To: mechanical design. Subject: kick-off, four-axis SCARA robot arm

A firm that rents automation cells to packing and assembly plants wants its own SCARA arm. Its units move between sites, get new operators each season and are driven into things. We plan 400 a year. Build cost of the arm should stay under 9,000 euros.

**Work**
- Reach 1000 mm, vertical stroke 420 mm, payload 20 kg including gripper.
- Swing at least ±120° at the shoulder and ±135° at the elbow; tool rotation ±270°.
- Lightly loaded: shoulder 300°/s, elbow 500°/s, lift 0.9 m/s, tool 1000°/s.
- Wide grippers: load inertia up to 0.8 kg m² about the tool axis.
- Repeatability ±0.05 mm.
- 10,000 running hours before overhaul.

**Fit**
- It bolts to the firm's raised stands: four M12 on a 200 mm square, and two 6 mm dowels 146 mm apart on the line of the front bolts. The foot gets 300 x 260 mm.
- Grippers clamp on a 25 h7 round end, 28 mm long.
- Users need four 6 mm air lines and two 15-core signal lines at the outer arm.
- Amplifiers and safety circuit stay in the firm's cabinet: 230 V, 2300 W of motors in all.
- Mass at most 60 kg without the cabinet, for the site hoist.

**Conditions**
- Dry halls, 5 to 40 °C, IP20.
- ISO 10218-1 applies. A held load must not drop when power fails.
- Fitters must be able to change motors and wearing parts with the arm still on its stand.

We are a medium-sized machine builder with turning, milling, sheet-metal and assembly in house. Foundries, moulders, extruders, forges, stampers, printing bureaus, platers and the usual catalogue suppliers are within reach.

## Design

**What the payload asks of the joints**

Both swinging axes are vertical, so gravity tilts the joints but does not turn them. I estimate 11 kg for the inner arm, 20 kg for the outer arm and 3.3 kg for the quill with its nut and hub. With 20 kg at full reach, the tilt at the shoulder is 9.81 x (20 x 1.0 + 3.3 x 1.0 + 20 x 0.75 + 11 x 0.275), about 400 N m. Inertia about the shoulder, with these masses as points, is about 35 kg m². These two numbers size the robot.

**1. One hollow quill lifts and turns the tool**

A slide with a separate turning motor at the tool would add about 1.6 kg at full reach and drag cables up and down. I use a ball screw spline instead: 25 mm diameter, 25 mm lead, 720 mm long, bore 15. Turning the screw nut lifts the shaft. Turning both nuts rolls it. Both motors stay in the outer arm, and the shaft's end is the 25 h7 gripper seat. It travels from 313 mm above the mounting face to 107 mm below, so the stand must leave that space free.

**2. The same reducer and motor at shoulder and elbow**

Backlash would spoil repeatability, so both joints get strain wave units with built-in crossed roller bearings. Size 32 is 142 mm across and fits a 160 mm arm. Size 40, about 170 mm across, does not. The size 32 bearing takes 580 N m. The lift moves about 22 kg, so 7 m/s² adds 154 N m and makes about 555. At 10 m/s² it would be about 620, so the controller caps the lift at 7 at full reach.

One unit size and one 750 W motor serve both joints, for the cost aim. Only the ratios differ: 80 and 50.

**3. Each axis against its drive**

- Shoulder: 2.39 N m x 80 = 191 N m before losses, so the reducer's 118 N m rating governs. Its 304 N m peak gives 304 / 35 = 8.7 rad/s² at full reach. 4800 rpm gives 360°/s.
- Elbow: 2.39 x 50 = 120 N m against a rating of 76. The peak is 216 N m on about 5.5 kg m², again with the masses as points. 4800 rpm gives 576°/s.
- Lift: 22 kg at 7 m/s² needs 22 x 16.8 = 370 N. The 400 W motor gives 430 N continuously through 24 to 36 teeth, and 1290 N at peak. 1 m/s is 3600 rpm.
- Roll: 1.27 x 12 = 15 N m, 14 after losses, and 28 at peak. On 0.8 kg m² that is 35 rad/s². 2400 rpm gives 1200°/s.

**4. Two belt stages for the heavy wrist**

A single 12 to 1 stage from a 16-tooth pulley needs 192 teeth, which is 306 mm across and wider than the arm. Two stages, 16 to 72 and 18 to 48, fit. The last belt carries 28 / 0.0382 = 733 N. It is 30 mm wide, and I estimate that it bears 850.

The spline hub sees up to 400 N m from side loads. At its 35 mm seat over a 27 mm bore that is 147 MPa nominal, so it is heat-treated 42CrMo4 with R1 fillets.

**5. An extruded inner arm, a cast outer arm**

The inner arm is a plain beam, 160 x 90, with 12 mm walls above and below. An extrusion gives this section without a core or a weld. Both reducer seats are milled from one datum, so the axes are parallel whatever the bar's bow. The pedestal column is extruded too.

The outer arm carries motor posts, bearing seats and a reducer at many heights. Milling it from solid wastes metal, and a die cannot form its closed box. It is sand cast in A356 with cores. A moulded PC-ABS cover carries only the user panel.

**6. The harness goes over the arm**

Leading a 25 mm bundle through the joints would need hollow motors and reducers, which the cost aim rules out. The leads rise through a cast gooseneck to a swivel on the shoulder axis, arch through a conduit, and come down through a swivel on the elbow axis. Both swivels lie on axes, so the arch keeps its shape. The leads twist at most 132 + 150 = 282° over about a metre, so they are torsion cable.

**7. Power cuts and collisions**

Lift and roll motors have spring brakes. The lift's holds about 1.5 x 1.5 x 2π / 0.025 = 565 N against 216 N of load. Shoulder and elbow have none, since gravity does not move them.

A rubber-ringed steel post under the arm meets steel plates on the pedestal at 132.3°. In a hard crash its 18 mm neck bends, and it is replaced. Screw heads and rubber pads back up the elbow's limits at 150.2°.

**8. Belts that go on without force**

Each small motor's plate slides 8 mm toward its large pulley, so the slack belt passes over the flange. Then an eccentric cam sets the tension. The second roll belt is tensioned by turning the countershaft's eccentric housing.

**Making, at 400 a year**

- Extruded, sawn and milled: column, inner arm.
- Sand cast and milled: outer arm frame, gooseneck.
- Milled from plate: foot, pedestal head, conduit plate, counter pulley.
- Turned: hub, housings, motor adapters, countershaft, spacers, collars, shaft cap, stop post, cams, swivel adapters.
- Pulley bar, bored and parted off: hub pulley, nut pulley.
- Etched and fitted with components: brake board.
- Laser cut, some bent: socket plate, user panel, end plates, lids, strike plates, gooseneck cover, brackets, motor plates, pulley flange, washers. Pulley end washers are hard spring strip, because mild steel 2 mm thick would dish.
- Moulded in open and shut tools: arm cover, wrist cover.
- Cut from rubber sheet: buffers, grommet.
- Bought: motors, reducers, ball screw spline, bearings, belts, small pulleys, seals, conduit with swivels, connectors, lamp, screws.

**Assembly and service**

1. Screw the column to the foot. Fit reducer and motor to the head, and lower it on.
2. Bolt on the inner arm through its top opening.
3. On the bench, fit the outer arm's reducer and elbow motor, wrist bearings, hub and countershaft. The second belt goes up together with its pinion.
4. Fit the nut housing, lay in the other belts, insert the shaft with its spline nut from below, and run the screw nut on from above.
5. Fit the small motors and tension the belts. Add the wrist cover, the lower stop collar and the harness bridge.
6. Bolt the outer arm on from below, and fit the gooseneck.
7. Plug and tie the leads in the open outer arm. Pass them through the arm cover, the conduit and the gooseneck, fitting cover and conduit on the way. Set both arms to zero, comb the leads straight and tie them in the gooseneck.
8. Close the socket plate, gooseneck cover and user panel, and fit the upper stop collar and the cap. Test earth, brakes and air, and set the encoder zeros.

For service, the user panel comes off first; the arm cover then lifts and stays on the conduit.

**Check against the brief**

- Reach 550 + 450 = 1000 mm: met. Stroke 420 mm: not shown. It runs from buffer to buffer with no reserve for tolerances or software limits, and the stop collars already stand at the gripper seat and the shaft's end. Before release the shaft must be made longer or the collars thinner.
- Payload 20 kg: to be tested. Lifting at 7 m/s² at full reach puts 555 of 580 N m on the shoulder's bearing. Swinging at the same time, or a load off the tool axis, can add to that, and the lift must then be slower; by how much is still to be calculated for the controller.
- Swing: met for the arm itself, ±132°, ±150° and ±360° against ±120°, ±135° and ±270°; a wide gripper can touch the pedestal when the elbow is folded, so the elbow's limits must be set to suit each gripper.
- Light-load speeds: met by calculation, with the motors at up to 4800 rpm: 360°/s, 576°/s, 1.0 m/s and 1200°/s against 300°/s, 500°/s, 0.9 m/s and 1000°/s.
- Inertia 0.8 kg m²: to be tested. The wrist is meant for 1.0 at most, but full torque puts 733 N on a belt that bears an estimated 850.
- Repeatability ±0.05 mm: to be tested. With the quill fully down, 200 N sideways on 462 mm of shaft bends it about 1.9 mm, so moves must settle before placing.
- 10,000 h: to be tested. The countershaft's lower bearing carries an estimated 1.75 kN: (12.7 / 1.75)³ = 382 million turns, about 12,000 h at 533 rpm. The hub's fillet may see 345 MPa against an estimated fatigue limit of 370. The lives of the reducers, ball screw and belts in the firm's cycle must be worked out too.
- Foot: met, 258 x 232 mm of the 300 x 260 allowed, with the given bolts and dowels.
- Gripper seat, air and signal lines: met, 25 h7 over 28 mm, four 6 mm tubes and two 15-core leads.
- 230 V, 2300 W: met, 2 x 750 + 2 x 400.
- Mass 60 kg: met on the design mass of 50 kg; the link estimates, with about 18 kg for the pedestal and gooseneck, add up to about 52, so it will be weighed. The model has no lifting points for the hoist yet; it needs them.
- IP20: to be tested. 5 to 40 °C: to be tested; 60 W over 0.45 m² at 9 W/m²K warms the outer arm by about 15 K. In a 40 °C hall its motors then stand in about 55 °C, and servo motors are usually rated for 40, so their derating must be settled before release.
- Load held at power failure: missed while the tool is turning, otherwise to be tested. By calculation both brakes hold a load at rest. If the tool is turning when power fails, the load moves 25 mm up or down for each turn that it coasts, because the screw nut already stands still. So before release the cabinet needs a buffered supply that brings lift and roll to rest together before the brakes close. From 1200°/s with 0.8 kg m² the roll takes 20.9 / 35 = 0.6 s to stop, and the supply must last longer than that. Its size has to be worked out and agreed with the firm, whose cabinet it goes into. The roll's brake must hold too, 1.5 x 12 = 18 N m against the 0.9 N m that the load puts on the screw. Both brakes act through belts, so a broken belt would let the load down. The manual therefore forbids reaching under a raised load: the quill is first run down to its lower stop, which holds without the belts, or the load is propped.
- ISO 10218-1: missed for the mechanical stops at full speed and load. A straight arm at 360°/s carries ½ x 35 x 6.28² = 690 J, and the post absorbs an estimated 300. The elbow's stops suit teach speed only. The manual therefore demands guarding round the whole sweep at every site. Before release the shoulder needs a stop that takes all 690 J with its motor still pushing, and the elbow one for full speed and load, both proved by crash tests. None of the changes named here for release is in the model yet: it still has the bending post and the elbow's screw heads and rubber pads, and no buffered supply. The rest of the standard is to be assessed with the cabinet.
- Driven into things: not shown away from the end stops. The crash loads on quill, hub and reducers have to be worked out; if these can't bear them, the gripper needs a breakaway mount.
- Motors and wearing parts changed on the stand: to be tested with fitters. A new lift belt needs the screw nut taken off, and the elbow motor needs the harness bridge taken off.
- 9,000 euros: not costed; parts and assembly must be priced at 400 a year before release. The shared reducer and motor, the extrusions and the outside harness serve it.

design.py (build123d, millimetres) builds the pieces and their assembly, and ends with product, the parts list, where each made piece names the folder of its shop programs. Its other words: bodies: what moves as one, the first standing still; joins: how the copies of a body hold; joints: a tree, each at 0 in the pose drawn; stops: copies that meet at the end of a range; loops: pins that close a linkage; couples: gears, screws, belts and cables; cables: drawn only; order: each copy with the way it comes from, and how far; show: about six seconds of the product at work; stands: false if it is held, hung or bolted down; mounted: what a wall, door or bench holds; in_place: wound, tied or threaded where it sits; yearly: how many are made in a year; spec: the ratings, loads, sizes and flows of such a product; drives: what moves each axis; tools: tool points with their payload; unit: two parts of one bought reducer or screw; tolerances: datums, sizes and fits that matter, by piece. Part 1 of 4:

FILE: design.py
"""Four-axis SCARA robot: 1000 mm reach, 420 mm stroke, 20 kg payload, high-inertia wrist."""

import functools
import math

from build123d import *
from build123d.topology.shape_core import SkipClean


# Axes. The pedestal's front looks toward -x; angles count from there, the lift from its upper stop.
INNER_REACH, OUTER_REACH, STROKE = 550, 450, 420
J1_POSE, J2_POSE, J3_POSE = -95, 95, -1
J1_RANGE, J2_RANGE, J4_RANGE = 132, 150, 360

# Metric screws: pitch, clearance hole, counterbore
PITCH = {3: 0.5, 4: 0.7, 5: 0.8, 6: 1, 8: 1.25, 10: 1.5, 12: 1.75}
CLEAR = {3: 3.4, 4: 4.5, 5: 5.5, 6: 6.6, 8: 9}
SINK = {4: 7.5, 5: 9.5, 6: 11, 8: 14}
RUN_OUT, BREAK_THROUGH = 2.5, 0.5  # pitches of drilled hole under a blind thread; how far a cutter goes past a wall
WASHER_T, TOOTH_WASHER = 0.8, (8, 4.3, 0.5)  # of an M4 washer and of an earth lug; a serrated washer, pressed flat
LOCK_WASHERS = {4: (7, 4.3, 0.5), 5: (9, 5.3, 0.6), 6: (10, 6.4, 0.7)}  # ribbed conical washers, pressed flat under the screws that have a short grip
LEAD_IN, FIT, PILOT_FIT = 0.5, 0.04, 0.02  # chamfer of seats and spigots; play of a spigot, and of one that centres a motor to its reducer, taken off the shaft
KEYS = {12: (4, 2.5, 1.8), 14: (5, 3, 2.3), 17: (5, 3, 2.3), 19: (6, 3.5, 2.8)}  # DIN 6885 by shaft: width, depth in the shaft, depth in the hub

# Pedestal
FOOT_FRONT, FOOT_BACK, FOOT_HALF, FOOT_T, FOOT_CORNER = -117, 141, 116, 20, 12
FOOT_PAD, FOOT_PAD_INSET = 1.5, 2  # the shadow line under the column
FLOOR_BOLTS, FLOOR_BOLT_D, FLOOR_DOWELS, DOWEL_D, DOWEL_L = 200, 14, 146, 6, 20  # M12 bolts, 6 H7 dowels
COLUMN_FRONT, COLUMN_BACK, COLUMN_HALF = -99, 140, 87
FRONT_FLAT, SIDE_FLAT, SHOULDER_R = 42, -58, 104  # where the flats end, and the round corner between them
COLUMN_WALL, COLUMN_BACK_WALL, COLUMN_BOSS = 6, 10, 17
COLUMN_SCREWS = [(x, side * y) for x, y in ((-68, 64), (52, 75), (127, 74)) for side in (1, -1)]
COLUMN_THREAD, COLUMN_SINK, COLUMN_DOWELS, DOWEL_DEPTH = 22, 9, [(-90, 0), (90, 74)], 10.2
DOWEL_SLOT = (7, DOWEL_D)  # foot and head take the first dowel in a hole, and the second in a slot that points at it
COLUMN_RODS, ROD_BOSS, ROD_SINK = [(x, side * 75) for x in (-44, 73) for side in (1, -1)], 15, (16, 7)  # tie rods hold it down through these ports while its ends are milled
PEDESTAL_H, HEAD_T = 339, 20
COLUMN_Z, HEAD_Z = FOOT_T + FOOT_PAD, PEDESTAL_H - HEAD_T
COLUMN_H = HEAD_Z - COLUMN_Z
HEAD_BOSS, HEAD_CUP = (154, 9), 134
STRIKE_X, STRIKE, STRIKE_T, STRIKE_GAP, STRIKE_SCREWS = 89, (40, 19), 4, 1.5, [(-13, 0), (13, 0)]
STRIKE_SINK, STRIKE_THREAD, ZERO_MARK_D, ZERO_MARK_Z = 9.1, 9.5, 3, 17
SOCKET_Z, SOCKET_PLATE, SOCKET_WINDOW, SOCKET_T = 130, (136, 214), (104, 190), 4  # the shoulder's motor comes out through this window
SOCKET_SCREWS = [(side * 60, v) for side in (1, -1) for v in (-98, 0, 98)]
POWER_SOCKET, POWER_FLANGE, POWER_CUT, POWER_SCREWS, POWER_BACK = (0, -58), (93, 43, 4), (60, 35), (83, 32), 16  # heavy-duty housing size 10B
ROUND_SOCKET, ROUND_SOCKET_D, BRAKE_SOCKET, SOCKET_BACK = (-28, -14), 28, (2, -14), 20  # M28 for the encoders, M12 for brakes and lamp
EARTH_STUD, EARTH_BAR_V, EARTH_BAR, EARTH_BAR_SCREWS, EARTH_WAYS, EARTH_PITCH = (40, -6), -88, (82, 9, 8), 72, 9, 7
BASE_DSUBS, BASE_AIR_V, BATTERY_V, BATTERY_SCREWS = [(-25, 16), (25, 16)], 37, 70, 68
SOCKET_VENT, SOCKET_VENTS = (36, 6), [(32, -28), *[(side * 27, v) for v in (53, 87) for side in (1, -1)]]
DUCT_Z, DUCT_WINDOW, WINDOW_R, GROMMET_T = 283, (30, 46), 8, 3  # the harness's way from the column into the gooseneck
COLUMN_STUD = (-32, 0)  # the column's earth point, under the gooseneck's flange

# Gooseneck, with z = 0 on its top face
NECK_Z, NECK_HALF, NECK_TAPER, NECK_WALL, NECK_SHEET = 613, 28, 1 / 7, 4.5, 1.5
NECK_BACK, NECK_SLOPE, NECK_BEND, NECK_CREST = 199, 32, 60, 46  # back of the stem, slope and bend of the back, where the slope begins
NECK_FOOT, NECK_STOCK = -365, 2
NECK_FRONT = [(-31, -6, 0), (-30, -46, 24), (-16, -68, 10), (10, -68, 30), (142, -129, 50), (142, NECK_FOOT, 0)]  # x, z, radius
CAP_FRONT, CAP_HALF, CAP_T, CAP_DROP = -35, 30.5, 13, 22
NECK_FLANGE, NECK_FLANGE_T, NECK_BOLTS, NECK_THREAD = (86, 66), 10, (68, 46), 8
HAUNCH_Z, HAUNCH_FLARE = (-331, -291), 25  # between these heights the foot is as wide as its flange; above and below it runs into the stem at 45 degrees
NECK_COVER_W, NECK_SCREW_Y, NECK_SLOPE_SCREWS, NECK_STEM_SCREWS = 54, 21, (6, 125), (-165, -285)
STEM_X, NECK_KNEE, NECK_THROAT = 174, -108.5, -28  # the harness's line up the stem and along the slope
NECK_TIES, NECK_EARTH_Z, NECK_BOSS, NECK_BOSS_THREAD = (-215, 90), -270, (16, 10), 8  # z in the stem and x on the slope

# Inner arm, with z = 0 on its underside and x toward the elbow
ARM_Z, ARM_H, ARM_HALF, ARM_CROWN, ARM_END = 344, 90, 80, 2.5, 82
ARM_WALL, ARM_ROOM_HALF, ARM_WINDOW, ARM_RECESS = 12, 72, 143, 2
ARM_SHEET, END_SCREWS, END_THREAD, LID, LID_SCREWS = 2, (142, 76), 9.5, (146, 150), (128, 136)
ARM_PINS = [(95, 0), (455, 0)]  # reamed with the shoulder's seat; they locate the arm while the elbow's seat is cut
STOP_R, STOP_ANGLES = 138, (0, 20, -20)  # a second post in a spare hole takes that angle off one end of the sweep
STOP_HEX, STOP_RING, STOP_BEAD, STOP_FILLET = (30, 4.5), (30, 18, 20), (20, 3.5), 1
STOP_THREAD, STOP_RELIEF = (20, 1.5, 14), (18, 2.5)  # M20 x 1.5 through the arm's wall
ELBOW_STOPS = [(425, 21), (425, -21)]

# Strain wave unit, hat type, size 32, with z = 0 on the circular spline's face and z toward the output
RATIOS, GEAR_L, GEAR_D, SPLINE_D, SPLINE_W, TEETH_D = (80, 50), 44, 142, 110, 14, 81  # shoulder and elbow
GEAR_RING_Z, HAT_T, ROLLER_Z, ROLLER_D = 18, 3.6, 31, 5.6
SPLINE_PCD, OUTPUT_PCD, WAVE_HUB, CAM_WASHER = 100, 132, 6, (25, 6.6, 4)
OLDHAM_D, OLDHAM_BORE, OLDHAM_Z, OLDHAM_TONGUE, OLDHAM_FLOAT = 44, 30, (-3, 1), (8, 2), 0.3
OLDHAM_END_PLAY = 0.25  # of the cam under the hub's lip
SEAT_POCKET, SEAT_DEPTH, SEAT_FLOOR, SEAT_BORE, SEAT_SINK, SEAT_THREAD = 146, 17, 12, 82, 6, 10
ADAPTER_D, ADAPTER_FLATS, ADAPTER_T, ADAPTER_SPIGOT, ADAPTER_PCD = 130, 100, 12, 8, 120
ADAPTER_GROOVE, SEAL, SEAL_Z, GREASE_ROOM = (78.8, 14.5, 17.2), (22, 35, 7), 7, 60  # O-ring 79 x 2; lip seal 22 x 35 x 7
MOTOR_FACE = -SEAT_FLOOR - ADAPTER_T

# Servo motors, with z = 0 on the flange and z along the shaft; both are ordered with a tapped shaft, the large one with a journal for the seal
BIG_MOTOR = dict(side=80, corner=53, length=115, flange=9, pilot=70, pcd=90, bolt=6, shaft=19, journal=22, reach=37, key=(28, 14), tap=(6, 16), brake=0,
                 sockets=42, plugs={"Motor plug": 8, "Encoder plug": -8})
SMALL_MOTOR = dict(side=60, corner=40.5, length=125, flange=7, pilot=50, pcd=70, bolt=5, shaft=12, journal=15, reach=27, key=(15, 18), tap=(4, 12), brake=26,
                   sockets=70, plugs={"Motor plug": -10, "Brake plug": 0, "Encoder plug": 10})
ENCODER_L, PLUG_L, PLUG_OUT, PLUG_NOSE = 24, 18, 9, 8
PLUG_SECTIONS = {"Motor plug": (9, 9), "Encoder plug": (12, 6.5), "Brake plug": (14, 4.5)}  # none goes into another's socket

# Outer arm, with z = 0 on its underside, the elbow at the origin and x toward the shaft
OUTER_Z, TAIL_R, NOSE_R, FLANK_R, DRAFT = 447, 86, 61, 1800, 1.3
SKIRT_H, SKIRT_STEP, LEDGE_STEP, ROOF_Z, COVER_WALL = 79, 5, 2.5, 256, 3
ROOF_CREASE, ROOF_SLOPE, SKIRT_ROUND, CHIMNEY_ROUND = 115, 18.5, 1.5, 1
LEDGE = [(60, 223), (210, 207), (330, 176), (410, 150), (520, 113)]  # x, z of the line along the cover's side
CHIMNEY_R, CHIMNEY_STEP, CHIMNEY_TOP, CHIMNEY_HOLE = 28.5, 173, 189, 46
COVER_SCREWS, GROOVE_R, GROOVE_OPEN = [(x, side * y) for x, y in ((-23, 70), (393, 58.5)) for side in (1, -1)], 8, 32
LAMP_X, LAMP_D, LAMP_HOLE, LAMP_WINDOW = 54, 16, 16.5, 24  # the lamp stands on the conduit plate, and looks through the cover
LAMP_BEZEL, LAMP_DOME, LAMP_BACK = (22, 9), (20, 20), 24
PANEL_X, PANEL, PANEL_WINDOW, PANEL_SCREWS, PANEL_T = 262, (140, 112), (110, 100), (130, 84), 3
AIR_U, AIR_ROW, AIR_D, BUTTON, BUTTON_D, PANEL_DSUBS = 26, (-39, -13, 13, 39), 12, (47, 0), 12, [(-12, 0), (-38, 0)]
PANEL_STUD, INSERT_D, EARTH_POSTS, EARTH_POST_Z = (47, 40), 4, [(100, -66), (88, -35)], 56
DSUB_CUT, DSUB_BODY, DSUB_SCREWS, DSUB_EAR = (30.5, 12), (27.5, 10.7, 10), 33.3, 3.2  # D-sub shell size 2, mounted from the front
JACK_THREAD, JACK_PITCH, JACK_HEX, JACK_H, JACK_L, JACK_NUT = 2.85, 0.635, 4.75, 4.8, 8, 1.6  # 4-40 UNC
KEEL_HALF, KEEL_DEPTH, KEEL_END, KEEL_RAMP = 35, 10, 247, 22
PAD_X, PAD_W, PAD_T, PAD_PROUD, PAD_EYE = 119.5, 8, 8, 1, (27, 11)  # the elbow's buffers, in keyholes in the keel's flanks
FRAME_INSET, FRAME_WALL, FRAME_FLOOR, FRAME_STOCK, BOX = 5, 6, 7, 2, (82, 298)  # a closed box between two solid ends
CORE_WINDOWS, CORE_WINDOW_D = [(x, 0) for x in (108, 190, 270)], 36
ADAPTER_SPOT, HOUSING_SPOT, NOSE_Z, WRIST_THREAD = 132, 98, 51, 10.5  # faces on the deck
GATE_FLAT, FIXTURE_HOLES, FIXTURE_PINS = -78.5, [(x, side * y) for x, y in ((62, 62), (380, 46)) for side in (1, -1)], [(66, -42), (400, -42)]
FLOOR_VENT, FLOOR_VENTS = 10, [(x, side * 55) for x in range(135, 236, 20) for side in (1, -1)]
ELBOW_SEAT_Z = ARM_Z + ARM_H - ARM_RECESS + GEAR_L - OUTER_Z
FRAME_H = ELBOW_SEAT_Z + SEAT_FLOOR
BRACKET_X, BRACKET_W, BRACKET_T, BRACKET_Z, BRACKET_SCREWS = 13, 44, 3, 56, 24
BRACKET_LEG, BRACKET_FOOT, BRACKET_TOP, BRACKET_FOOT_HOLE, BRACKET_TOP_HOLE = 60, 79, 37, 73, 45
DECK, DECK_X, DECK_T, DECK_BOSS, DECK_TOP = (110, 106), 15, 8, (64, 6), ROOF_Z + 1  # the plate under the second swivel and the lamp
TAB_W, TAB_L, TAB_FOOT, TAB_SCREWS, TAB_HOLE = 52, 27, -38, [(-32, 20), (-32, -20)], 17  # the bracket that the harness is tied to
PANEL_TIE_AT, TONGUE_W, PANEL_BUNDLE_D = (100, -11), 22, 18  # the user panel's leads are tied under a tongue of that plate
BRACKET_H = DECK_TOP - DECK_BOSS[1] - DECK_T - BRACKET_Z
BOARD, BOARD_CORNER, BOARD_T, BOARD_HOLES, BOARD_Z, STANDOFF = (44, 60), 2, 1.6, (36, 52), 145, 10
CELL_D, CELL_L, CELL_AXIS = 14.3, 50.3, 8.65  # ER14505
BOARD_PLUGS = {"cabinet": (0, 23), "lamp": (-12, 8), "button": (12, 8), "lift brake": (10, -19.5), "roll brake": (-8, -19.5)}  # five unlike headers

# Wrist cover, with the shaft at the origin
WRIST_R, WRIST_TAIL_R, WRIST_WALL, WRIST_STEP = 44, 33, 2, 1.5
WRIST_DEPTHS = (23, 37, 40, 52)  # belt tier, nut tier, lip and boss
WRIST_LIP_R, WRIST_BOSS_R, WRIST_HOLE, WRIST_RAMP = 32.5, 29.5, 45, (-101, -54)
WRIST_SCREWS, WRIST_EAR_D, WRIST_EAR_T, WRIST_EAR_SINK = [(0, 49), (0, -49), (-135.5, 0)], 12, 2.8, 7.6
BELT_RELIEF, RELIEF_DEPTH = (41, 20), 15.5  # in the frame, round the hub and the pinion
WRIST_RIM, WRIST_BAND, WRIST_RIB = 0.8, 7, (12, 34, 1)  # the band round its top, and the rib on its nose: width, depth and how proud
WRIST_WELL_R = 4.2  # the tail's screw sits in a well
WRIST_SLEEVE_D, WRIST_SLEEVE_L = 6, 3  # each screw tightens on a brass sleeve that stands proud of its seat, so the plastic bears no preload

# Ball screw spline
SHAFT_D, SHAFT_BORE, SHAFT_L, SHAFT_Z, LEAD = 25, 15, 720, 312, 25
TOOL_SEAT, TOOL_FLAT, TRACK_R, SPLINE_TRACKS = 28, (6, 22, 1), 2, (20, 70, 110, 160, 200, 250, 290, 340)
COLLAR_D, COLLAR_H, COLLAR_SLIT, COLLAR_SCREW, COLLAR_SEAT, BUFFER_D, BUFFER_T = 39, 11, 1.5, 16, 5.5, 33, 3
SPLINE_NUT_D, SPLINE_NUT_L, SPLINE_FLANGE_D, SPLINE_FLANGE_T, SPLINE_NUT_PCD = 42, 71, 62, 9, 51
NUT_D, NUT_L, NUT_RING_D, NUT_RING_Z, NUT_FLANGE_D, NUT_FLANGE_Z, NUT_FLANGE_T = 50, 60, 66, 5, 86, 19, 7
NUT_RING_PCD, NUT_PCD, NUT_THREAD, THRUST_WASHER = 75, 38, 13, (44, 26, 1.5)
SHAFT_CAP, CAP_FLATS, CAP_THREAD, CAP_BORE, CAP_RELIEF = (34, 3), 30, (16, 1, 13), 12, (14.4, 2)  # screwed into the shaft, behind the upper collar
SPLINE_NUT_TOP = SHAFT_Z + TOOL_SEAT + COLLAR_H + BUFFER_T - J3_POSE + SPLINE_NUT_L - OUTER_Z
NUT_Z = SHAFT_Z + SHAFT_L - COLLAR_H - BUFFER_T - J3_POSE - STROKE - THRUST_WASHER[2] - NUT_L - OUTER_Z

# Belt drives, HTD 5M: teeth of the small pulley, the large pulley and the belt, the belt's middle and its width
LIFT_BELT, FIRST_BELT, SECOND_BELT = (24, 36, 160, 81.5, 15), (16, 72, 112, 62, 12), (18, 48, 78, -2, 30)
BELT_PITCH, PITCH_LINE, BELT_BACK, BELT_TOOTH = 5, 0.57, 1.17, [(1.8, 0), (1.44, 0.97), (1.07, 1.61), (0.58, 1.94)]
GROOVE_DEPTH, GROOVE_ROOT, GROOVE_FLARE, GROOVE_TIP = 2.16, 1.6, 6, 0.45  # the 5M groove: depth, root radius, angle of the flanks, tip radius
LIFT_MOTOR_ANGLE, ROLL_MOTOR_ANGLE = -6.5, 13  # of each belt, from its motor
END_WASHER_T = 2  # hard strip: an end washer spans its pulley's bore, and hands the screw's whole preload to the hub
PULLEY_L, PULLEY_FLANGE, PULLEY_PLAY, PULLEY_GAP, PULLEY_WASHER = 24, 1.5, 1, 3.5, (16, CLEAR[4], END_WASHER_T)
MOTOR_PLATE_T, MOTOR_PLATE_HALF, MOTOR_POSTS, POST_R, TENSION_THREAD = 5, 32, [(-44, 21), (-44, -21), (46, 0)], 9, 16
BELT_SLACK, BELT_TAKE_UP = 8, 2  # a plate slides on its two rear screws: in, before its cam is fitted, so that the belt's teeth pass over the pulley's flange; and out
TENSION_CAM, CAM_THROW, CAM_HEX = (11, 4.5), 1.5, (18, 4)  # an eccentric on each plate's front screw pulls its belt tight
WRIST_BEARING, WRIST_BEARING_Z, WRIST_THROAT, LOCK_NUT = (35, 62, 14), 19, 55, (52, 8)  # two 7007, back to back; KM7
WRIST_SHIM, WRIST_NIP = (62, 50, 0.5), 0.03  # the shim is picked by measure, so that the housing's spigot nips the outer rings
HUB_BORE, HUB_RECESS, HUB_SKIRT, HUB_FLANGE, HUB_NECK, HUB_TOP = 27, 3, (69, -19), (64, -8), 42, 58  # skirt and flange: diameter and upper face
HUB_FILLET, BEARING_CORNER = 1, 1.2  # at both shoulders of the hub; the corners of the bearings' bores clear it
HUB_TEETH, HUB_WEB, HUB_PCD = (-18.5, 14), 8, 54  # the pulley that is bolted on the hub's flange
HUB_THREAD_END, NUT_RING_THREAD, HOUSING_THREAD = 45, 10.5, 20
HOUSING_D, HOUSING_FLOOR, HOUSING_BOLTS, HOUSING_SINK, HOUSING_WINDOW = 96, 6, (84, (50, 108, 252, 310)), 6, (66, 26)
HOUSING_CHAMBER = (72, 14)  # the lift belt opens out here to let the pulley's flange through; the nut's seat above it
NUT_PULLEY_RECESS, NUT_PULLEY_FLANGE = 2, 60
COUNTER_BEARING, COUNTER_BEARING_Z, COUNTER_SPACER, COUNTER_THREAD = (20, 47, 14), 18, 9, 12  # two 6204
COUNTER_GRIP, COUNTER_BAND = 0.01, (-0.008, 0.005)  # their seat is 20 k6: how much over size it is turned, and its limits from there
INNER_SPACER, OUTER_SPACER = (26, 20.1), (46.8, 41)
PINION_SEAT, COUNTER_COLLAR_D, WHEEL_SEAT, WHEEL_WASHER = 14, 25, 17, (20, CLEAR[5], END_WASHER_T)
PINION_SINK, PINION_WASHER = (18.5, 5), (18, CLEAR[5], END_WASHER_T)  # the pinion's end screw is sunk, to clear the wrist cover
COUNTER_BODY, COUNTER_THROW, COUNTER_FLANGE, COUNTER_NECK, COUNTER_LIP = 60, 2.5, (88, 5), 8.5, 41  # the housing is an eccentric: turning it tensions the second belt
COUNTER_PCD, COUNTER_SLOT, COUNTER_PIN_D, COUNTER_PAD_R, CIRCLIP = 74, (70, 6), 5, 46, (49.5, 1.75, 1.85)
WHEEL_FLANGE, WHEEL_WEB, WHEEL_RIM, WHEEL_ACCESS, WHEEL_H = 118, 6, 98, 14, 16
COUNTER_TOP = COUNTER_BEARING_Z + 2 * COUNTER_BEARING[2] + COUNTER_SPACER
WHEEL_Z, NUT_PULLEY_Z = FIRST_BELT[3] - FIRST_BELT[4] / 2 - PULLEY_PLAY - PULLEY_FLANGE, LIFT_BELT[3] - LIFT_BELT[4] / 2 - PULLEY_PLAY

# Conduit and its swivels
CONDUIT_D, CONDUIT_BORE, CONDUIT_RIB, CONDUIT_PITCH = 55, 48, 1.6, 4
CONDUIT_RISE, CONDUIT_BENDS = 47, [(190, 64), (420, 55)]  # radius and angle; a third bend ends over the elbow
SWIVEL_HEX, SWIVEL_HEX_H, SWIVEL_D, SWIVEL_H, SWIVEL_SEAT, SWIVEL_BORE = 55, 15, 58, 51, 30, 41
SWIVEL_THREAD, SWIVEL_PITCH, SWIVEL_THREAD_L = 50, 1.5, 9  # M50 x 1.5 conduit thread
SWIVEL_SPIGOT, SWIVEL_SPIGOT_L, SWIVEL_PRESS = 46, 12, 0.08
BUNDLE_D, TIE_MOUNT, TIE, TIE_Z, MOUNT_FLOOR = 25, (20, 14, 7), (4.8, 1.3), 5.5, 1.8  # the harness and its ties
TIE_HEIGHT = TIE_MOUNT[2] + BUNDLE_D / 2

BOTTOM = (Align.CENTER, Align.CENTER, Align.MIN)
CENTRE = [(0, 0)]
FLIP = Rot(180, 0, 0)


# ---------------------------------------------------------------- tools of the drawing board

def tan(degrees):
    return math.tan(math.radians(degrees))


def polar(r, degrees, centre=(0, 0)):
    return centre[0] + r * math.cos(math.radians(degrees)), centre[1] + r * math.sin(math.radians(degrees))


def bolt_circle(d, count, start=0, centre=(0, 0)):
    return [polar(d / 2, start + 360 * k / count, centre) for k in range(count)]


def corners(size, centre=(0, 0)):
    return [(centre[0] + i * size[0] / 2, centre[1] + j * size[1] / 2) for i, j in ((1, 1), (-1, 1), (-1, -1), (1, -1))]


def moved(points, centre, degrees=0):
    return [polar(math.hypot(u, v), math.degrees(math.atan2(v, u)) + degrees, centre) for u, v in points]


def outline(points, plane=Plane.XY):
    """A sketch through (u, v) or (u, v, corner radius)."""
    if sum(p[0] * q[1] - p[1] * q[0] for p, q in zip(points, [*points[1:], points[0]])) < 0:
        points = points[::-1]
    with BuildSketch() as sketch:
        with BuildLine():
            Polyline([p[:2] for p in points], close=True)
        make_face()
        for u, v, radius in (p for p in points if len(p) > 2 and p[2]):
            fillet(sketch.vertices().sort_by_distance((u, v, 0))[0], radius)
    return plane * sketch.sketch


def plate(size, radius=0, centre=(0, 0), plane=Plane.XY):
    return outline([(*p, radius) for p in corners(size, centre)], plane)


def level(z):
    return Plane.XY.offset(z)


def turn(*points, mode=Mode.ADD):
    """Revolves the half section (r, z) about Z."""
    revolve(outline(points, Plane.XZ), Axis.Z, mode=mode)


def bosses(points, d, z0, z1, plane=Plane.XY, mode=Mode.ADD):
    with Locations([plane.location * Pos(u, v, min(z0, z1)) for u, v in points]):
        Cylinder(d / 2, abs(z1 - z0), align=BOTTOM, mode=mode)


def holes(points, d, z0, z1, plane=Plane.XY):
    bosses(points, d, z0, z1, plane, Mode.SUBTRACT)


def tapped(points, size, z, depth, plane=Plane.XY):
    """Blind threads from z, upward if depth is positive, each with the tap drill's run-out."""
    holes(points, size, z, z + depth, plane)
    holes(points, size - PITCH[size], z, z + depth + math.copysign(RUN_OUT * PITCH[size], depth), plane)


def slots(points, size, height):
    with Locations(points):
        add(slot_solid(*size, height), mode=Mode.SUBTRACT)


def slot_solid(length, width, height):
    with BuildPart() as slot:
        with BuildSketch():
            SlotOverall(length, width)
        extrude(amount=height)
    return slot.part


def keyseat_at(shaft, z):
    """Where a key lies in a shaft: along z, on its +x side."""
    return Plane((shaft / 2 - KEYS[shaft][1], 0, z), (0, 0, 1), (1, 0, 0)).location


def keyseat(shaft, z, length):
    add(keyseat_at(shaft, z) * slot_solid(length, KEYS[shaft][0], KEYS[shaft][0]), mode=Mode.SUBTRACT)


def keyed_bore(shaft, z0, z1):
    width, _, depth = KEYS[shaft]
    holes(CENTRE, shaft, z0, z1)
    extrude(plate((shaft / 2 + depth, width), 0, (shaft / 4 + depth / 2, 0), level(z0)), z1 - z0, mode=Mode.SUBTRACT)


def drafted(points, r, z0, z1, draft, mode=Mode.ADD):
    """Cones of radius r at z1 that widen toward z0."""
    with Locations([Location((u, v, z0), (0 if z1 > z0 else 180, 0, 0)) for u, v in points]):
        Cone(r + abs(z1 - z0) * tan(draft), r, abs(z1 - z0), align=BOTTOM, mode=mode)


# ---------------------------------------------------------------- layout of bolts and belts

def pitch_radius(teeth):
    return teeth * BELT_PITCH / (2 * math.pi)


def tip_radius(teeth):
    return round(pitch_radius(teeth) - PITCH_LINE, 2)


def grooves(teeth):
    """The centres of the grooves' roots."""
    return bolt_circle(2 * (tip_radius(teeth) - GROOVE_DEPTH + GROOVE_ROOT), teeth)


@functools.cache
def pulley_outline(teeth):
    """An HTD 5M pulley: grooves with a round root, open flanks and rounded tips."""
    tips = tip_radius(teeth)
    apex = grooves(teeth)[0][0] - GROOVE_ROOT / math.sin(math.radians(GROOVE_FLARE))
    mouth = (tips + 1 - apex) * tan(GROOVE_FLARE)
    groove = outline([(apex, 0, GROOVE_ROOT), (tips + 1, -mouth), (tips + 1, mouth)])
    with BuildSketch() as pulley:
        Circle(tips)
        with PolarLocations(0, teeth):
            add(groove, mode=Mode.SUBTRACT)
        fillet(pulley.vertices().filter_by(lambda v: math.hypot(v.X, v.Y) > tips - 0.01), GROOVE_TIP)
    return pulley.sketch


def pulley_band(belt):
    """A small pulley's length over its flanges."""
    return belt[4] + 2 * (PULLEY_PLAY + PULLEY_FLANGE)


def span(belt):
    """The distance between a belt's two pulleys."""
    small, large, length = pitch_radius(belt[0]), pitch_radius(belt[1]), belt[2] * BELT_PITCH
    distance = length / 2
    for _ in range(20):
        lean = math.asin((large - small) / distance)
        distance = (length - math.pi * (large + small) - 2 * lean * (large - small)) / (2 * math.cos(lean))
    return distance


def small_phase(belt, large_phase):
    """The angle of a groove of the small pulley when one of the large pulley stands at large_phase, both from the line of centres."""
    return (180 + (belt[1] * large_phase - 180 * belt[2]) / belt[0]) % (360 / belt[0])


def motor_z(belt):
    """The face of the motor that hangs over a belt."""
    return belt[3] - pulley_band(belt) / 2 + PULLEY_L + PULLEY_GAP


SHAFT_AT = (OUTER_REACH, 0)
COUNTER_BACK = span(SECOND_BELT)
COUNTER_AT = (OUTER_REACH - COUNTER_BACK, 0)
COUNTER_SEAT, COUNTER_BOLTS = (COUNTER_AT[0], -COUNTER_THROW), bolt_circle(COUNTER_PCD, 3, 60)
LIFT_MOTOR_AT = polar(-span(LIFT_BELT), LIFT_MOTOR_ANGLE, SHAFT_AT)
ROLL_MOTOR_AT = polar(-span(FIRST_BELT), ROLL_MOTOR_ANGLE, COUNTER_AT)
LIFT_POSTS, ROLL_POSTS = moved(MOTOR_POSTS, LIFT_MOTOR_AT, LIFT_MOTOR_ANGLE), moved(MOTOR_POSTS, ROLL_MOTOR_AT, ROLL_MOTOR_ANGLE)
BRACKET_POSTS = corners((BRACKET_SCREWS, 2 * BRACKET_FOOT_HOLE), (BRACKET_X, 0))
DECK_SCREWS = corners((BRACKET_SCREWS, 2 * BRACKET_TOP_HOLE), (BRACKET_X, 0))
POST_Z = SKIRT_H - COVER_WALL  # the tall posts are level: the frame stands on them while its reducer seat is cut
POSTS = [  # places, radius, top, thread and its depth
    (COVER_SCREWS, 5.5, POST_Z, 4, 11),
    (BRACKET_POSTS, 6, BRACKET_Z, 5, 12),
    (EARTH_POSTS, 6, EARTH_POST_Z, 4, 10.5),
    (LIFT_POSTS + ROLL_POSTS, POST_R, POST_Z, 5, TENSION_THREAD)]
MOTOR_SPACER = (2 * POST_R, CLEAR[5], motor_z(LIFT_BELT) - MOTOR_PLATE_T - POST_Z)
SHOULDER_STOPS = [polar(STOP_R, angle) for angle in STOP_ANGLES]
DUCT_SEAT = [size + 2 * GROMMET_T for size in DUCT_WINDOW]
FLOOR_HOLES = corners((FLOOR_BOLTS, FLOOR_BOLTS))
FLOOR_PINS = [(-FLOOR_BOLTS / 2, side * FLOOR_DOWELS / 2) for side in (1, -1)]
SPLINE_BOLTS, OUTPUT_BOLTS, ADAPTER_BOLTS = bolt_circle(SPLINE_PCD, 16, 11.25), bolt_circle(OUTPUT_PCD, 12, 15), bolt_circle(ADAPTER_PCD, 4, 45)
SPLINE_NUT_BOLTS, NUT_RING_BOLTS, NUT_BOLTS = bolt_circle(SPLINE_NUT_PCD, 4, 45), bolt_circle(NUT_RING_PCD, 6, 30), bolt_circle(NUT_PCD, 4, 45)
HUB_BOLTS = bolt_circle(HUB_PCD, 4)
HOUSING_HOLES = [polar(HOUSING_BOLTS[0] / 2, angle) for angle in HOUSING_BOLTS[1]]
HOUSING_H, WRIST_BEARING_TOP = NUT_Z + NUT_FLANGE_Z - NOSE_Z, WRIST_BEARING_Z + 2 * WRIST_BEARING[2]
HOUSING_SPIGOT = NOSE_Z - WRIST_BEARING_TOP - WRIST_SHIM[2] + WRIST_NIP
SHOULDER_SEAT_Z = ARM_Z + ARM_RECESS - GEAR_L
BASE_AIR, PANEL_AIR = [(u, BASE_AIR_V) for u in AIR_ROW], [(AIR_U, v) for v in AIR_ROW]
BATTERY_HOLES = [(side * BATTERY_SCREWS / 2, BATTERY_V) for side in (1, -1)]
DSUB_HOLES = [(side * DSUB_SCREWS / 2, 0) for side in (1, -1)]
EARTH_BAR_HOLES = [(side * EARTH_BAR_SCREWS / 2, EARTH_BAR_V) for side in (1, -1)]
EARTH_TERMINALS = [((k - (EARTH_WAYS - 1) / 2) * EARTH_PITCH, 0) for k in range(EARTH_WAYS)]


def motor_bolts(motor):
    return bolt_circle(motor["pcd"], 4, 45)


def back_plane(z, x=COLUMN_BACK):
    """The pedestal's back, seen from behind."""
    return Plane((x, 0, z), (0, 1, 0), (1, 0, 0))


def strike_plane(side, z=HEAD_T / 2):
    return Plane((STRIKE_X, side * COLUMN_HALF, z), (1, 0, 0), (0, side, 0))


def end_plane(way):
    """An end of the inner arm: 1 at the elbow, -1 at the shoulder."""
    return Plane((INNER_REACH * (way > 0) + way * ARM_END, 0, ARM_H / 2), (0, way, 0), (way, 0, 0))


def joint_planes():
    """The inner arm's two reducer faces, with z into the arm."""
    return Plane.XY, Plane((INNER_REACH, 0, ARM_H), (1, 0, 0), (0, 0, -1))


def slope_plane(x, z, degrees):
    return Plane((x, 0, z), (1, 0, -tan(degrees)), (tan(degrees), 0, 1))


def roof_z(x):
    return ROOF_Z - max(x - ROOF_CREASE, 0) * tan(ROOF_SLOPE)


PANEL_PLANE = slope_plane(PANEL_X, roof_z(PANEL_X), ROOF_SLOPE)
NECK_SCREWS = [  # the two faces of the gooseneck's back, and the cover's screws in each
    (slope_plane(NECK_CREST, 0, NECK_SLOPE), [(u, side * NECK_SCREW_Y) for u in NECK_SLOPE_SCREWS for side in (1, -1)]),
    (back_plane(0, NECK_BACK), [(side * NECK_SCREW_Y, v) for v in NECK_STEM_SCREWS for side in (1, -1)])]
NECK_RISE = math.degrees(math.atan2(NECK_THROAT - NECK_KNEE, STEM_X))
NECK_SEATS = [  # bosses in the gooseneck's channel, with x along the harness: two for ties, one for the earth lead
    Plane((STEM_X, 0, NECK_TIES[0]), (0, 0, -1), (1, 0, 0)).offset(-TIE_HEIGHT),
    slope_plane(NECK_TIES[1], NECK_THROAT - NECK_TIES[1] * tan(NECK_RISE), NECK_RISE).offset(-TIE_HEIGHT),
    Plane((STEM_X, 0, NECK_EARTH_Z), (0, 0, -1), (1, 0, 0)).offset(-TIE_HEIGHT)]


# ---------------------------------------------------------------- pedestal

def column_outline(inset=0):
    """The pedestal's plan: three flats that stand a little proud of two round front corners."""
    front, half = COLUMN_FRONT + inset, COLUMN_HALF - inset
    with BuildSketch() as plan:
        with BuildLine():
            side = Polyline((COLUMN_BACK - inset, 0), (COLUMN_BACK - inset, half), (SIDE_FLAT, half), (SIDE_FLAT - 2.5, half - 3.5))
            nose = Polyline((front + 3.5, FRONT_FLAT + 2.5), (front, FRONT_FLAT), (front, 0))
            RadiusArc(side @ 1, nose @ 0, inset - SHOULDER_R)
            mirror(about=Plane.XZ)
        make_face()
        fillet(plan.vertices().filter_by(lambda v: v.X > 0 and abs(v.Y) > 1), 4)
        fillet(plan.vertices().filter_by(lambda v: front + 1 < v.X < 0 and abs(v.Y) < half - 1), 8.5)
    return plan.sketch


def foot_outline():
    with BuildSketch() as plan:
        with Locations(((FOOT_FRONT + FOOT_BACK) / 2, 0)):
            Rectangle(FOOT_BACK - FOOT_FRONT, 2 * FOOT_HALF)
        chamfer(plan.vertices(), FOOT_CORNER)
    return plan.sketch


def dowel_holes(points, z, way):
    """Blind reamed holes, each with its drill's run-out."""
    holes(points, DOWEL_D, z, z + way * DOWEL_DEPTH)
    holes(points, DOWEL_D - 0.2, z, z + way * (DOWEL_DEPTH + 1))


def dowel_slot_plane(z=0):
    """At the second dowel, with x along the line from the first."""
    first, second = (Vector(x, y, z) for x, y in COLUMN_DOWELS)
    return Plane(second, second - first, (0, 0, 1))


def dowel_seats(z, way):
    """The hole sets the place, and the slot's flanks the angle, whatever the distance between the dowels."""
    dowel_holes(COLUMN_DOWELS[:1], z, way)
    slots([dowel_slot_plane(min(z, z + way * DOWEL_DEPTH)).location], DOWEL_SLOT, DOWEL_DEPTH)


def make_foot_plate():
    with BuildPart() as foot:
        extrude(foot_outline(), FOOT_T)
        extrude(column_outline(FOOT_PAD_INSET), COLUMN_Z, dir=(0, 0, 1))
        holes(FLOOR_HOLES, FLOOR_BOLT_D, 0, FOOT_T)
        holes(FLOOR_PINS, DOWEL_D, 0, FOOT_T)
        dowel_seats(COLUMN_Z, -1)
        holes(COLUMN_SCREWS, CLEAR[8], 0, COLUMN_Z)
        holes(COLUMN_SCREWS, SINK[8], 0, COLUMN_SINK)
    return foot.part


def column_section():
    front, half, back = COLUMN_FRONT + COLUMN_WALL, COLUMN_HALF - COLUMN_WALL, COLUMN_BACK - COLUMN_BACK_WALL
    side, rib = [(back, half), (SIDE_FLAT + 3, half), (front, FRONT_FLAT - 3)], COLUMN_DOWELS[1]
    with BuildSketch() as room:
        add(outline(side + [(x, -y) for x, y in side[::-1]]))
        with Locations(COLUMN_SCREWS):
            Circle(COLUMN_BOSS / 2, mode=Mode.SUBTRACT)
        with Locations(COLUMN_DOWELS):
            Circle(DOWEL_D, mode=Mode.SUBTRACT)
        with Locations(rib):  # this boss stands on a rib, to keep its dowel away from the strike plate's recess
            Rectangle(2 * DOWEL_D, COLUMN_HALF - rib[1], align=(Align.CENTER, Align.MIN), mode=Mode.SUBTRACT)
        with Locations(COLUMN_RODS):
            Circle(ROD_BOSS / 2, mode=Mode.SUBTRACT)
        fillet(room.vertices().filter_by(lambda v: math.dist((v.X, v.Y), rib) > DOWEL_D + 1), 2)
    with BuildSketch() as section:
        add(column_outline())
        add(room.sketch, mode=Mode.SUBTRACT)
        with Locations(COLUMN_RODS):
            Circle(CLEAR[6] / 2, mode=Mode.SUBTRACT)
    return section.sketch


def make_column():
    sockets, duct = back_plane(SOCKET_Z - COLUMN_Z), back_plane(DUCT_Z - COLUMN_Z)
    with BuildPart() as column:
        extrude(column_section(), COLUMN_H, dir=(0, 0, 1))
        for z, way in ((0, 1), (COLUMN_H, -1)):
            tapped(COLUMN_SCREWS, 8, z, way * COLUMN_THREAD)
            dowel_holes(COLUMN_DOWELS, z, way)
            holes(COLUMN_RODS, ROD_SINK[0], z, z + way * ROD_SINK[1])
            drafted(COLUMN_RODS, CLEAR[6] / 2, z + way * ROD_SINK[1], z + way * (ROD_SINK[1] + (ROD_SINK[0] - CLEAR[6]) / 2 / tan(59)), 59, Mode.SUBTRACT)
        extrude(plate(SOCKET_WINDOW, WINDOW_R, plane=sockets), -COLUMN_BACK_WALL, mode=Mode.SUBTRACT)
        extrude(plate(DUCT_SEAT, WINDOW_R + GROMMET_T, plane=duct), -COLUMN_BACK_WALL, mode=Mode.SUBTRACT)
        holes(SOCKET_SCREWS, 4, -COLUMN_BACK_WALL, 0, sockets)
        holes(corners(NECK_BOLTS), 6, -COLUMN_BACK_WALL, 0, duct)
        holes([COLUMN_STUD], 4, -COLUMN_BACK_WALL, 0, duct)
    return column.part


def make_duct_grommet():
    with BuildPart() as grommet:
        extrude(plate([size + 0.6 for size in DUCT_SEAT], WINDOW_R + GROMMET_T + 0.3), COLUMN_BACK_WALL)
        extrude(plate(DUCT_WINDOW, WINDOW_R), COLUMN_BACK_WALL, mode=Mode.SUBTRACT)
    return grommet.part


def reducer_seat():
    """What a housing gives up for a size 32 strain wave unit, its sixteen screws and the motor adapter."""
    pilot, bore = SPLINE_D / 2, SEAT_BORE / 2
    with BuildPart() as seat:
        turn((0, -SEAT_FLOOR), (bore + LEAD_IN, -SEAT_FLOOR), (bore, LEAD_IN - SEAT_FLOOR), (bore, 0), (pilot, 0), (pilot, SEAT_DEPTH - LEAD_IN),
             (pilot + LEAD_IN, SEAT_DEPTH), (SEAT_POCKET / 2, SEAT_DEPTH), (SEAT_POCKET / 2, GEAR_L), (0, GEAR_L))
        bosses(SPLINE_BOLTS, CLEAR[5], -SEAT_FLOOR, 0)
        bosses(SPLINE_BOLTS, SINK[5], -SEAT_FLOOR, SEAT_SINK - SEAT_FLOOR)
    return seat.part

def make_pedestal_head():
    seat = SHOULDER_SEAT_Z - HEAD_Z
    with BuildPart() as head:
        extrude(column_outline(), HEAD_T, dir=(0, 0, 1))
        bosses(CENTRE, HEAD_BOSS[0], -HEAD_BOSS[1], 0)
        bosses(CENTRE, HEAD_CUP, seat - SEAT_FLOOR, 0)
        add(Pos(0, 0, seat) * reducer_seat(), mode=Mode.SUBTRACT)
        tapped(ADAPTER_BOLTS, 5, seat - SEAT_FLOOR, SEAT_THREAD)
        dowel_seats(0, 1)
        holes(COLUMN_SCREWS, CLEAR[8], 0, HEAD_T)
        holes(COLUMN_SCREWS, SINK[8], HEAD_T - COLUMN_SINK, HEAD_T)
        for side in (1, -1):
            extrude(plate((STRIKE[0] + STRIKE_GAP, HEAD_T), plane=strike_plane(side)), -STRIKE_T, mode=Mode.SUBTRACT)
            tapped(STRIKE_SCREWS, 4, -STRIKE_T, -STRIKE_THREAD, strike_plane(side))
            holes([(-STRIKE_X, 0)], ZERO_MARK_D, -1, 0, strike_plane(side, ZERO_MARK_Z))
    return head.part


def make_strike_plate():
    with BuildPart() as strike:
        extrude(plate(STRIKE, 1), STRIKE_T)
        with Locations([(u, v, STRIKE_T) for u, v in STRIKE_SCREWS]):
            CounterSinkHole(CLEAR[4] / 2, STRIKE_SINK / 2, counter_sink_angle=90)
    return strike.part


def dsub_openings(points, degrees=0):
    with BuildSketch() as openings:
        with Locations(points):
            RectangleRounded(*DSUB_CUT, 2, rotation=degrees)
            SlotOverall(DSUB_SCREWS + DSUB_EAR, DSUB_EAR, rotation=degrees)
    return openings.sketch


def make_socket_plate():
    with BuildPart() as panel:
        extrude(plate(SOCKET_PLATE, 5), SOCKET_T)
        holes(SOCKET_SCREWS + [EARTH_STUD], CLEAR[4], 0, SOCKET_T)
        extrude(plate(POWER_CUT, 1, POWER_SOCKET), SOCKET_T, mode=Mode.SUBTRACT)
        holes(corners(POWER_SCREWS, POWER_SOCKET) + EARTH_BAR_HOLES, 4, 0, SOCKET_T)
        holes([ROUND_SOCKET], ROUND_SOCKET_D + 0.4, 0, SOCKET_T)
        holes(BASE_AIR + [BRAKE_SOCKET], AIR_D + 0.4, 0, SOCKET_T)
        extrude(dsub_openings(BASE_DSUBS), SOCKET_T, mode=Mode.SUBTRACT)
        holes(BATTERY_HOLES, 3, 0, SOCKET_T)
        slots(SOCKET_VENTS, SOCKET_VENT, SOCKET_T)
    return panel.part


# ---------------------------------------------------------------- gooseneck

def neck_back(out, top=0, foot=NECK_FOOT):
    """The line of the gooseneck's back from the height top down to foot, moved outward by out: x, z, radius."""
    crest = NECK_CREST + out / math.sin(math.radians(NECK_SLOPE))
    return [(crest - top / tan(NECK_SLOPE), top), (NECK_BACK + out, (crest - NECK_BACK - out) * tan(NECK_SLOPE), NECK_BEND + out), (NECK_BACK + out, foot)]


def neck_wedge(half):
    """The gooseneck's sides, which close in from its cap, its slope and its back, and blend round the bend."""
    bend = (NECK_BACK - NECK_BEND, neck_back(0)[1][1] - NECK_BEND * tan(45 - NECK_SLOPE / 2))

    def taper(at, outward, depth=100):
        u, w = polar(1, outward)
        side = [(20, half + 20 * NECK_TAPER), (-depth, half - depth * NECK_TAPER)]
        return outline(side + [(x, -y) for x, y in side[::-1]], Plane((at[0], 0, at[1]), (u, 0, w), (-w, 0, u)))

    with BuildPart() as wedge:
        revolve(taper(polar(NECK_BEND, 0, bend), 0, NECK_BEND), Axis((bend[0], 0, bend[1]), (0, -1, 0)), 90 - NECK_SLOPE)
        extrude(taper(polar(NECK_BEND, 0, bend), 0), -300)
        extrude(taper(polar(NECK_BEND, 90 - NECK_SLOPE, bend), 90 - NECK_SLOPE), 300)
        extrude(taper((0, -CAP_T), 90), 250, both=True)
    return wedge.part


def parted(points, half, draft=1.2):
    """A side view drawn out to both sides of the mould's parting."""
    with BuildPart() as block:
        extrude(outline(points, Plane.XZ), half, taper=draft)
        mirror(about=Plane.XZ)
    return block.part


def neck_haunches():
    (low, high), half, front, back = HAUNCH_Z, NECK_FLANGE[0] / 2, NECK_FRONT[-1][0], NECK_BACK + NECK_STOCK - 0.2
    side = [(half - HAUNCH_FLARE, low - HAUNCH_FLARE), (half, low, 4), (half, high, 4), (half - HAUNCH_FLARE, high + HAUNCH_FLARE)]
    with BuildPart() as haunches:
        add(parted([(front, NECK_FOOT), (back, NECK_FOOT), (back, high + 2 * HAUNCH_FLARE), (front, high + 2 * HAUNCH_FLARE)], half + 1))
        extrude(outline(side + [(-y, *rest) for y, *rest in side[::-1]], Plane.YZ), back + 1, mode=Mode.INTERSECT)
    return haunches.part


def neck_blank():
    """The outside of the casting, with stock on its top and its flange; the core trims its back."""
    duct = DUCT_Z - NECK_Z
    cap = [(CAP_FRONT, NECK_STOCK), neck_back(NECK_STOCK, NECK_STOCK)[0], neck_back(NECK_STOCK, 6 - CAP_DROP)[0], (NECK_CREST + 16, -CAP_DROP), (CAP_FRONT, -CAP_T)]
    flange = corners((NECK_FLANGE_T + 2 * NECK_STOCK + 1.2, NECK_FLANGE[1]), (COLUMN_BACK + NECK_FLANGE_T / 2, duct))
    with BuildPart() as blank:
        add(parted(NECK_FRONT + neck_back(NECK_STOCK - 0.2, NECK_FRONT[0][1])[::-1], CAP_HALF))
        add(neck_wedge(NECK_HALF), mode=Mode.INTERSECT)
        with BuildPart():
            add(parted(cap, CAP_HALF))
            fillet(edges().filter_by(lambda e: e.center().X < CAP_FRONT + 2 and abs(e.center().Y) > CAP_HALF - 1), 4)
        add(parted(flange, NECK_FLANGE[0] / 2))
        add(neck_haunches())
    return blank.part


def neck_room(out=3):
    """The channel for the harness, open at the back, with a window through the flange."""
    with BuildSketch() as side:
        add(outline([(NECK_FRONT[0][0], 0), *NECK_FRONT[1:], *neck_back(out + NECK_WALL)[::-1]]))
        offset(amount=-NECK_WALL)
        add(outline([(-50, -CAP_T), (22, -CAP_T), (74, -CAP_DROP - 1), (90, 2), (250, 2), (250, NECK_FOOT), (-50, NECK_FOOT)]), mode=Mode.INTERSECT)
    with BuildPart() as room:
        extrude(Plane.XZ * side.sketch, CAP_HALF, both=True)
        add(neck_wedge(NECK_HALF - NECK_WALL), mode=Mode.INTERSECT)
        for plane, points in NECK_SCREWS:
            bosses([p for p in points if p[0] != NECK_SLOPE_SCREWS[0]], 11, -15, NECK_STOCK, plane, Mode.SUBTRACT)
        for seat in NECK_SEATS:
            bosses(CENTRE, NECK_BOSS[0], -NECK_BOSS[1], 0, seat, Mode.SUBTRACT)
        extrude(plate(DUCT_WINDOW, WINDOW_R, plane=back_plane(DUCT_Z - NECK_Z, COLUMN_BACK - out)), out + NECK_FLANGE_T + 6)
    return room.part


def make_gooseneck():
    flange = back_plane(DUCT_Z - NECK_Z)
    with BuildPart() as neck:
        add(neck_blank())
        add(neck_room(), mode=Mode.SUBTRACT)
        finished = [(-50, 0), *neck_back(0, 0, NECK_FOOT - 5), (COLUMN_BACK, NECK_FOOT - 5), (COLUMN_BACK, -250), (-50, -250)]
        extrude(outline(finished, Plane.XZ), NECK_FLANGE[0], both=True, mode=Mode.INTERSECT)
        holes(CENTRE, SWIVEL_SPIGOT, -CAP_T - BREAK_THROUGH, 0)
        for seat in NECK_SEATS:
            tapped(CENTRE, 4, 0, -NECK_BOSS_THREAD, seat)
        holes(corners(NECK_BOLTS), CLEAR[6], 0, NECK_FLANGE_T + NECK_STOCK, flange)
        holes(corners(NECK_BOLTS), SINK[6], NECK_FLANGE_T, NECK_BACK - COLUMN_BACK, flange)
        for plane, points in NECK_SCREWS:
            tapped(points, 4, 0, -NECK_THREAD, plane)
    return neck.part


def make_gooseneck_cover():
    slope = NECK_SCREWS[0][0]
    start, end = (slope.from_local_coords((0, 0, out)) for out in (0, NECK_SHEET))
    with BuildPart() as cover:
        extrude(outline([(start.X, start.Z), *neck_back(0)[1:], *neck_back(NECK_SHEET)[:0:-1], (end.X, end.Z)], Plane.XZ), NECK_COVER_W / 2, both=True)
        for plane, points in NECK_SCREWS:
            holes(points, CLEAR[4], -1, NECK_SHEET + 1, plane)
    return cover.part


def swivel_adapter_section():
    """Outside and inside of the hexagon bush as (r, z), upward; z = 0 on its shoulder. The thread's core stands at its run-out."""
    spigot, bore, core = (SWIVEL_SPIGOT + SWIVEL_PRESS) / 2, SWIVEL_BORE / 2, (SWIVEL_THREAD - SWIVEL_PITCH) / 2
    floor = SWIVEL_HEX_H - SWIVEL_THREAD_L - 1 - 2 * SWIVEL_PITCH
    outside = [(spigot - LEAD_IN, -SWIVEL_SPIGOT_L), (spigot, 1.5 - SWIVEL_SPIGOT_L), (spigot, 0)]
    inside = [(bore + LEAD_IN, -SWIVEL_SPIGOT_L), (bore, LEAD_IN - SWIVEL_SPIGOT_L), (bore, floor), (core, floor), (core, SWIVEL_HEX_H)]
    return outside, inside


def make_swivel_adapter():
    outside, inside = swivel_adapter_section()
    with BuildPart() as adapter:
        extrude(hexagon(SWIVEL_HEX), SWIVEL_HEX_H)
        turn((0, -SWIVEL_SPIGOT_L), *outside, (0, 0))
        turn((0, -SWIVEL_SPIGOT_L), *inside, (0, SWIVEL_HEX_H), mode=Mode.SUBTRACT)
        holes(CENTRE, SWIVEL_THREAD, SWIVEL_HEX_H - SWIVEL_THREAD_L - 1, SWIVEL_HEX_H)
    return adapter.part


# ---------------------------------------------------------------- inner arm

def arm_outline():
    """The inner arm's section: flat above and below, crowned at the sides."""
    edge = ARM_HALF - ARM_CROWN
    with BuildSketch() as section:
        with BuildLine():
            for side in (1, -1):
                Line((side * edge, side * ARM_H / 2), (-side * edge, side * ARM_H / 2))
                ThreePointArc((side * edge, -side * ARM_H / 2), (side * ARM_HALF, 0), (side * edge, side * ARM_H / 2))
        make_face()
        fillet(section.vertices(), 1.5)
    return section.sketch


def arm_section():
    with BuildSketch() as section:
        add(arm_outline())
        RectangleRounded(2 * ARM_ROOM_HALF, ARM_H - 2 * ARM_WALL, 1.5, mode=Mode.SUBTRACT)
    return section.sketch


def make_inner_arm():
    with BuildPart() as arm:
        extrude(end_plane(-1) * arm_section(), INNER_REACH + 2 * ARM_END, dir=(1, 0, 0))
        for face in joint_planes():
            holes(CENTRE, GEAR_D, 0, ARM_RECESS, face)  # pilot of the reducer's output
            with Locations(face.location):
                Cone(GEAR_D / 2 + LEAD_IN, GEAR_D / 2, LEAD_IN, align=BOTTOM, mode=Mode.SUBTRACT)
            holes(OUTPUT_BOLTS, CLEAR[5], 0, ARM_WALL, face)
            holes(CENTRE, ARM_WINDOW, ARM_H - ARM_WALL - BREAK_THROUGH, ARM_H, face)
            holes(corners(LID_SCREWS), 5, ARM_H - ARM_WALL, ARM_H, face)
        holes(SHOULDER_STOPS, STOP_THREAD[0], 0, ARM_WALL)
        holes(ARM_PINS, DOWEL_D, 0, ARM_WALL)
        holes(ELBOW_STOPS, 10, ARM_H - ARM_WALL, ARM_H)
        for way in (1, -1):
            tapped(corners(END_SCREWS), 5, 0, -END_THREAD, end_plane(way))
    return arm.part


def end_plate_outline():
    with BuildSketch() as flat:
        add(arm_outline())
        with Locations((0, -ARM_H / 2)):
            Rectangle(ZERO_MARK_D, ZERO_MARK_D, mode=Mode.SUBTRACT)
    return flat.sketch


def make_end_plate():
    with BuildPart() as end:
        extrude(end_plate_outline(), ARM_SHEET, dir=(0, 0, 1))
        holes(corners(END_SCREWS), CLEAR[5], 0, ARM_SHEET)
    return end.part


def make_lid():
    with BuildPart() as lid:
        extrude(plate(LID, 6), ARM_SHEET)
        holes(corners(LID_SCREWS), CLEAR[5], 0, ARM_SHEET)
    return lid.part


@functools.cache
def make_ring(outside, bore, height):
    with BuildPart() as ring:
        bosses(CENTRE, outside, 0, height)
        holes(CENTRE, bore, 0, height)
    return ring.part


STOP_H = STOP_HEX[1] + STOP_RING[2] + STOP_BEAD[1]


def stop_neck():
    """The stop post's bead and neck as (r, z, corner radius), from its end to its hexagon."""
    neck, bead = STOP_RING[1] / 2, STOP_BEAD[0] / 2
    return [(bead - 1, STOP_H), (bead, STOP_H - 1), (bead, STOP_H - 2), (neck, STOP_H - STOP_BEAD[1]), (neck, STOP_HEX[1], STOP_FILLET)]


def make_stop_post():
    """A solid stud that carries the shoulder's buffer; z = 0 on the arm. In a crash its neck bends, at about 60 kN, before its thread can strip."""
    (size, _, length), (relief, run_out) = STOP_THREAD, STOP_RELIEF
    with BuildPart() as post:
        extrude(hexagon(STOP_HEX[0]), STOP_HEX[1])
        turn((0, -length), (size / 2 - 1, -length), (size / 2, 1 - length), (size / 2, -run_out), (relief / 2, -run_out), (relief / 2, 0), (0, 0))
        turn((0, STOP_H), *stop_neck(), (size / 2 + 1, STOP_HEX[1]), (size / 2 + 1, 0), (0, 0))
    return post.part


def make_shoulder_buffer():
    """90 Shore A; it meets the strike plate over its whole height at 132.3 degrees, and gives 4 mm in the next 2.5."""
    return make_ring(STOP_RING[0], STOP_RING[1] - 0.4, STOP_RING[2])


def make_cam_washer():
    return make_ring(*CAM_WASHER)


def adapter_section():
    """Outside and inside of the motor adapter as (r, z), from the motor's face."""
    rim, spigot, top, seal = ADAPTER_D / 2, (SEAT_BORE - PILOT_FIT) / 2, ADAPTER_T + ADAPTER_SPIGOT, SEAL_Z + SEAL[2]
    pilot, seat = BIG_MOTOR["pilot"] / 2, SEAL[1] / 2
    outside = [(rim - LEAD_IN, 0), (rim, LEAD_IN), (rim, ADAPTER_T - LEAD_IN), (rim - LEAD_IN, ADAPTER_T), (spigot, ADAPTER_T), (spigot, top - 1), (spigot - LEAD_IN, top)]
    inside = [(pilot + LEAD_IN, 0), (pilot, LEAD_IN), (pilot, 4), (14, 4), (14, SEAL_Z), (seat, SEAL_Z), (seat, seal), (seat + LEAD_IN, seal + 1), (GREASE_ROOM / 2, seal + 1), (GREASE_ROOM / 2, top)]
    return outside, inside


def make_motor_adapter():
    outside, inside = adapter_section()
    root, low, high = ADAPTER_GROOVE
    with BuildPart() as adapter:
        turn(*outside, *inside[::-1])
        turn((root / 2, low), (SEAT_BORE, low), (SEAT_BORE, high), (root / 2, high), mode=Mode.SUBTRACT)
        extrude(plate((2 * ADAPTER_D, ADAPTER_FLATS)), ADAPTER_T + ADAPTER_SPIGOT, mode=Mode.INTERSECT)
        holes(ADAPTER_BOLTS, CLEAR[5], 0, ADAPTER_T)
        holes(motor_bolts(BIG_MOTOR), BIG_MOTOR["bolt"], 0, ADAPTER_T)
    return adapter.part


# ---------------------------------------------------------------- outer arm

def outer_outline(inset, z):
    """The outer arm's plan: a round tail about the elbow and a round nose about the shaft, joined by two long arcs."""
    a, b = FLANK_R - TAIL_R, FLANK_R - NOSE_R
    x = (OUTER_REACH**2 + a**2 - b**2) / (2 * OUTER_REACH)
    hub = Vector(x, math.sqrt(a**2 - x**2))
    tail, nose = (hub + (Vector(end, 0) - hub).normalized() * (FLANK_R - inset) for end in (0, OUTER_REACH))
    with BuildSketch() as plan:
        with BuildLine():
            RadiusArc(tail, nose, inset - FLANK_R)
            ThreePointArc(nose, (OUTER_REACH + NOSE_R - inset, 0), (nose.X, -nose.Y))
            RadiusArc((nose.X, -nose.Y), (tail.X, -tail.Y), inset - FLANK_R)
            ThreePointArc((tail.X, -tail.Y), (inset - TAIL_R, 0), tail)
        make_face()
    return level(z) * plan.sketch
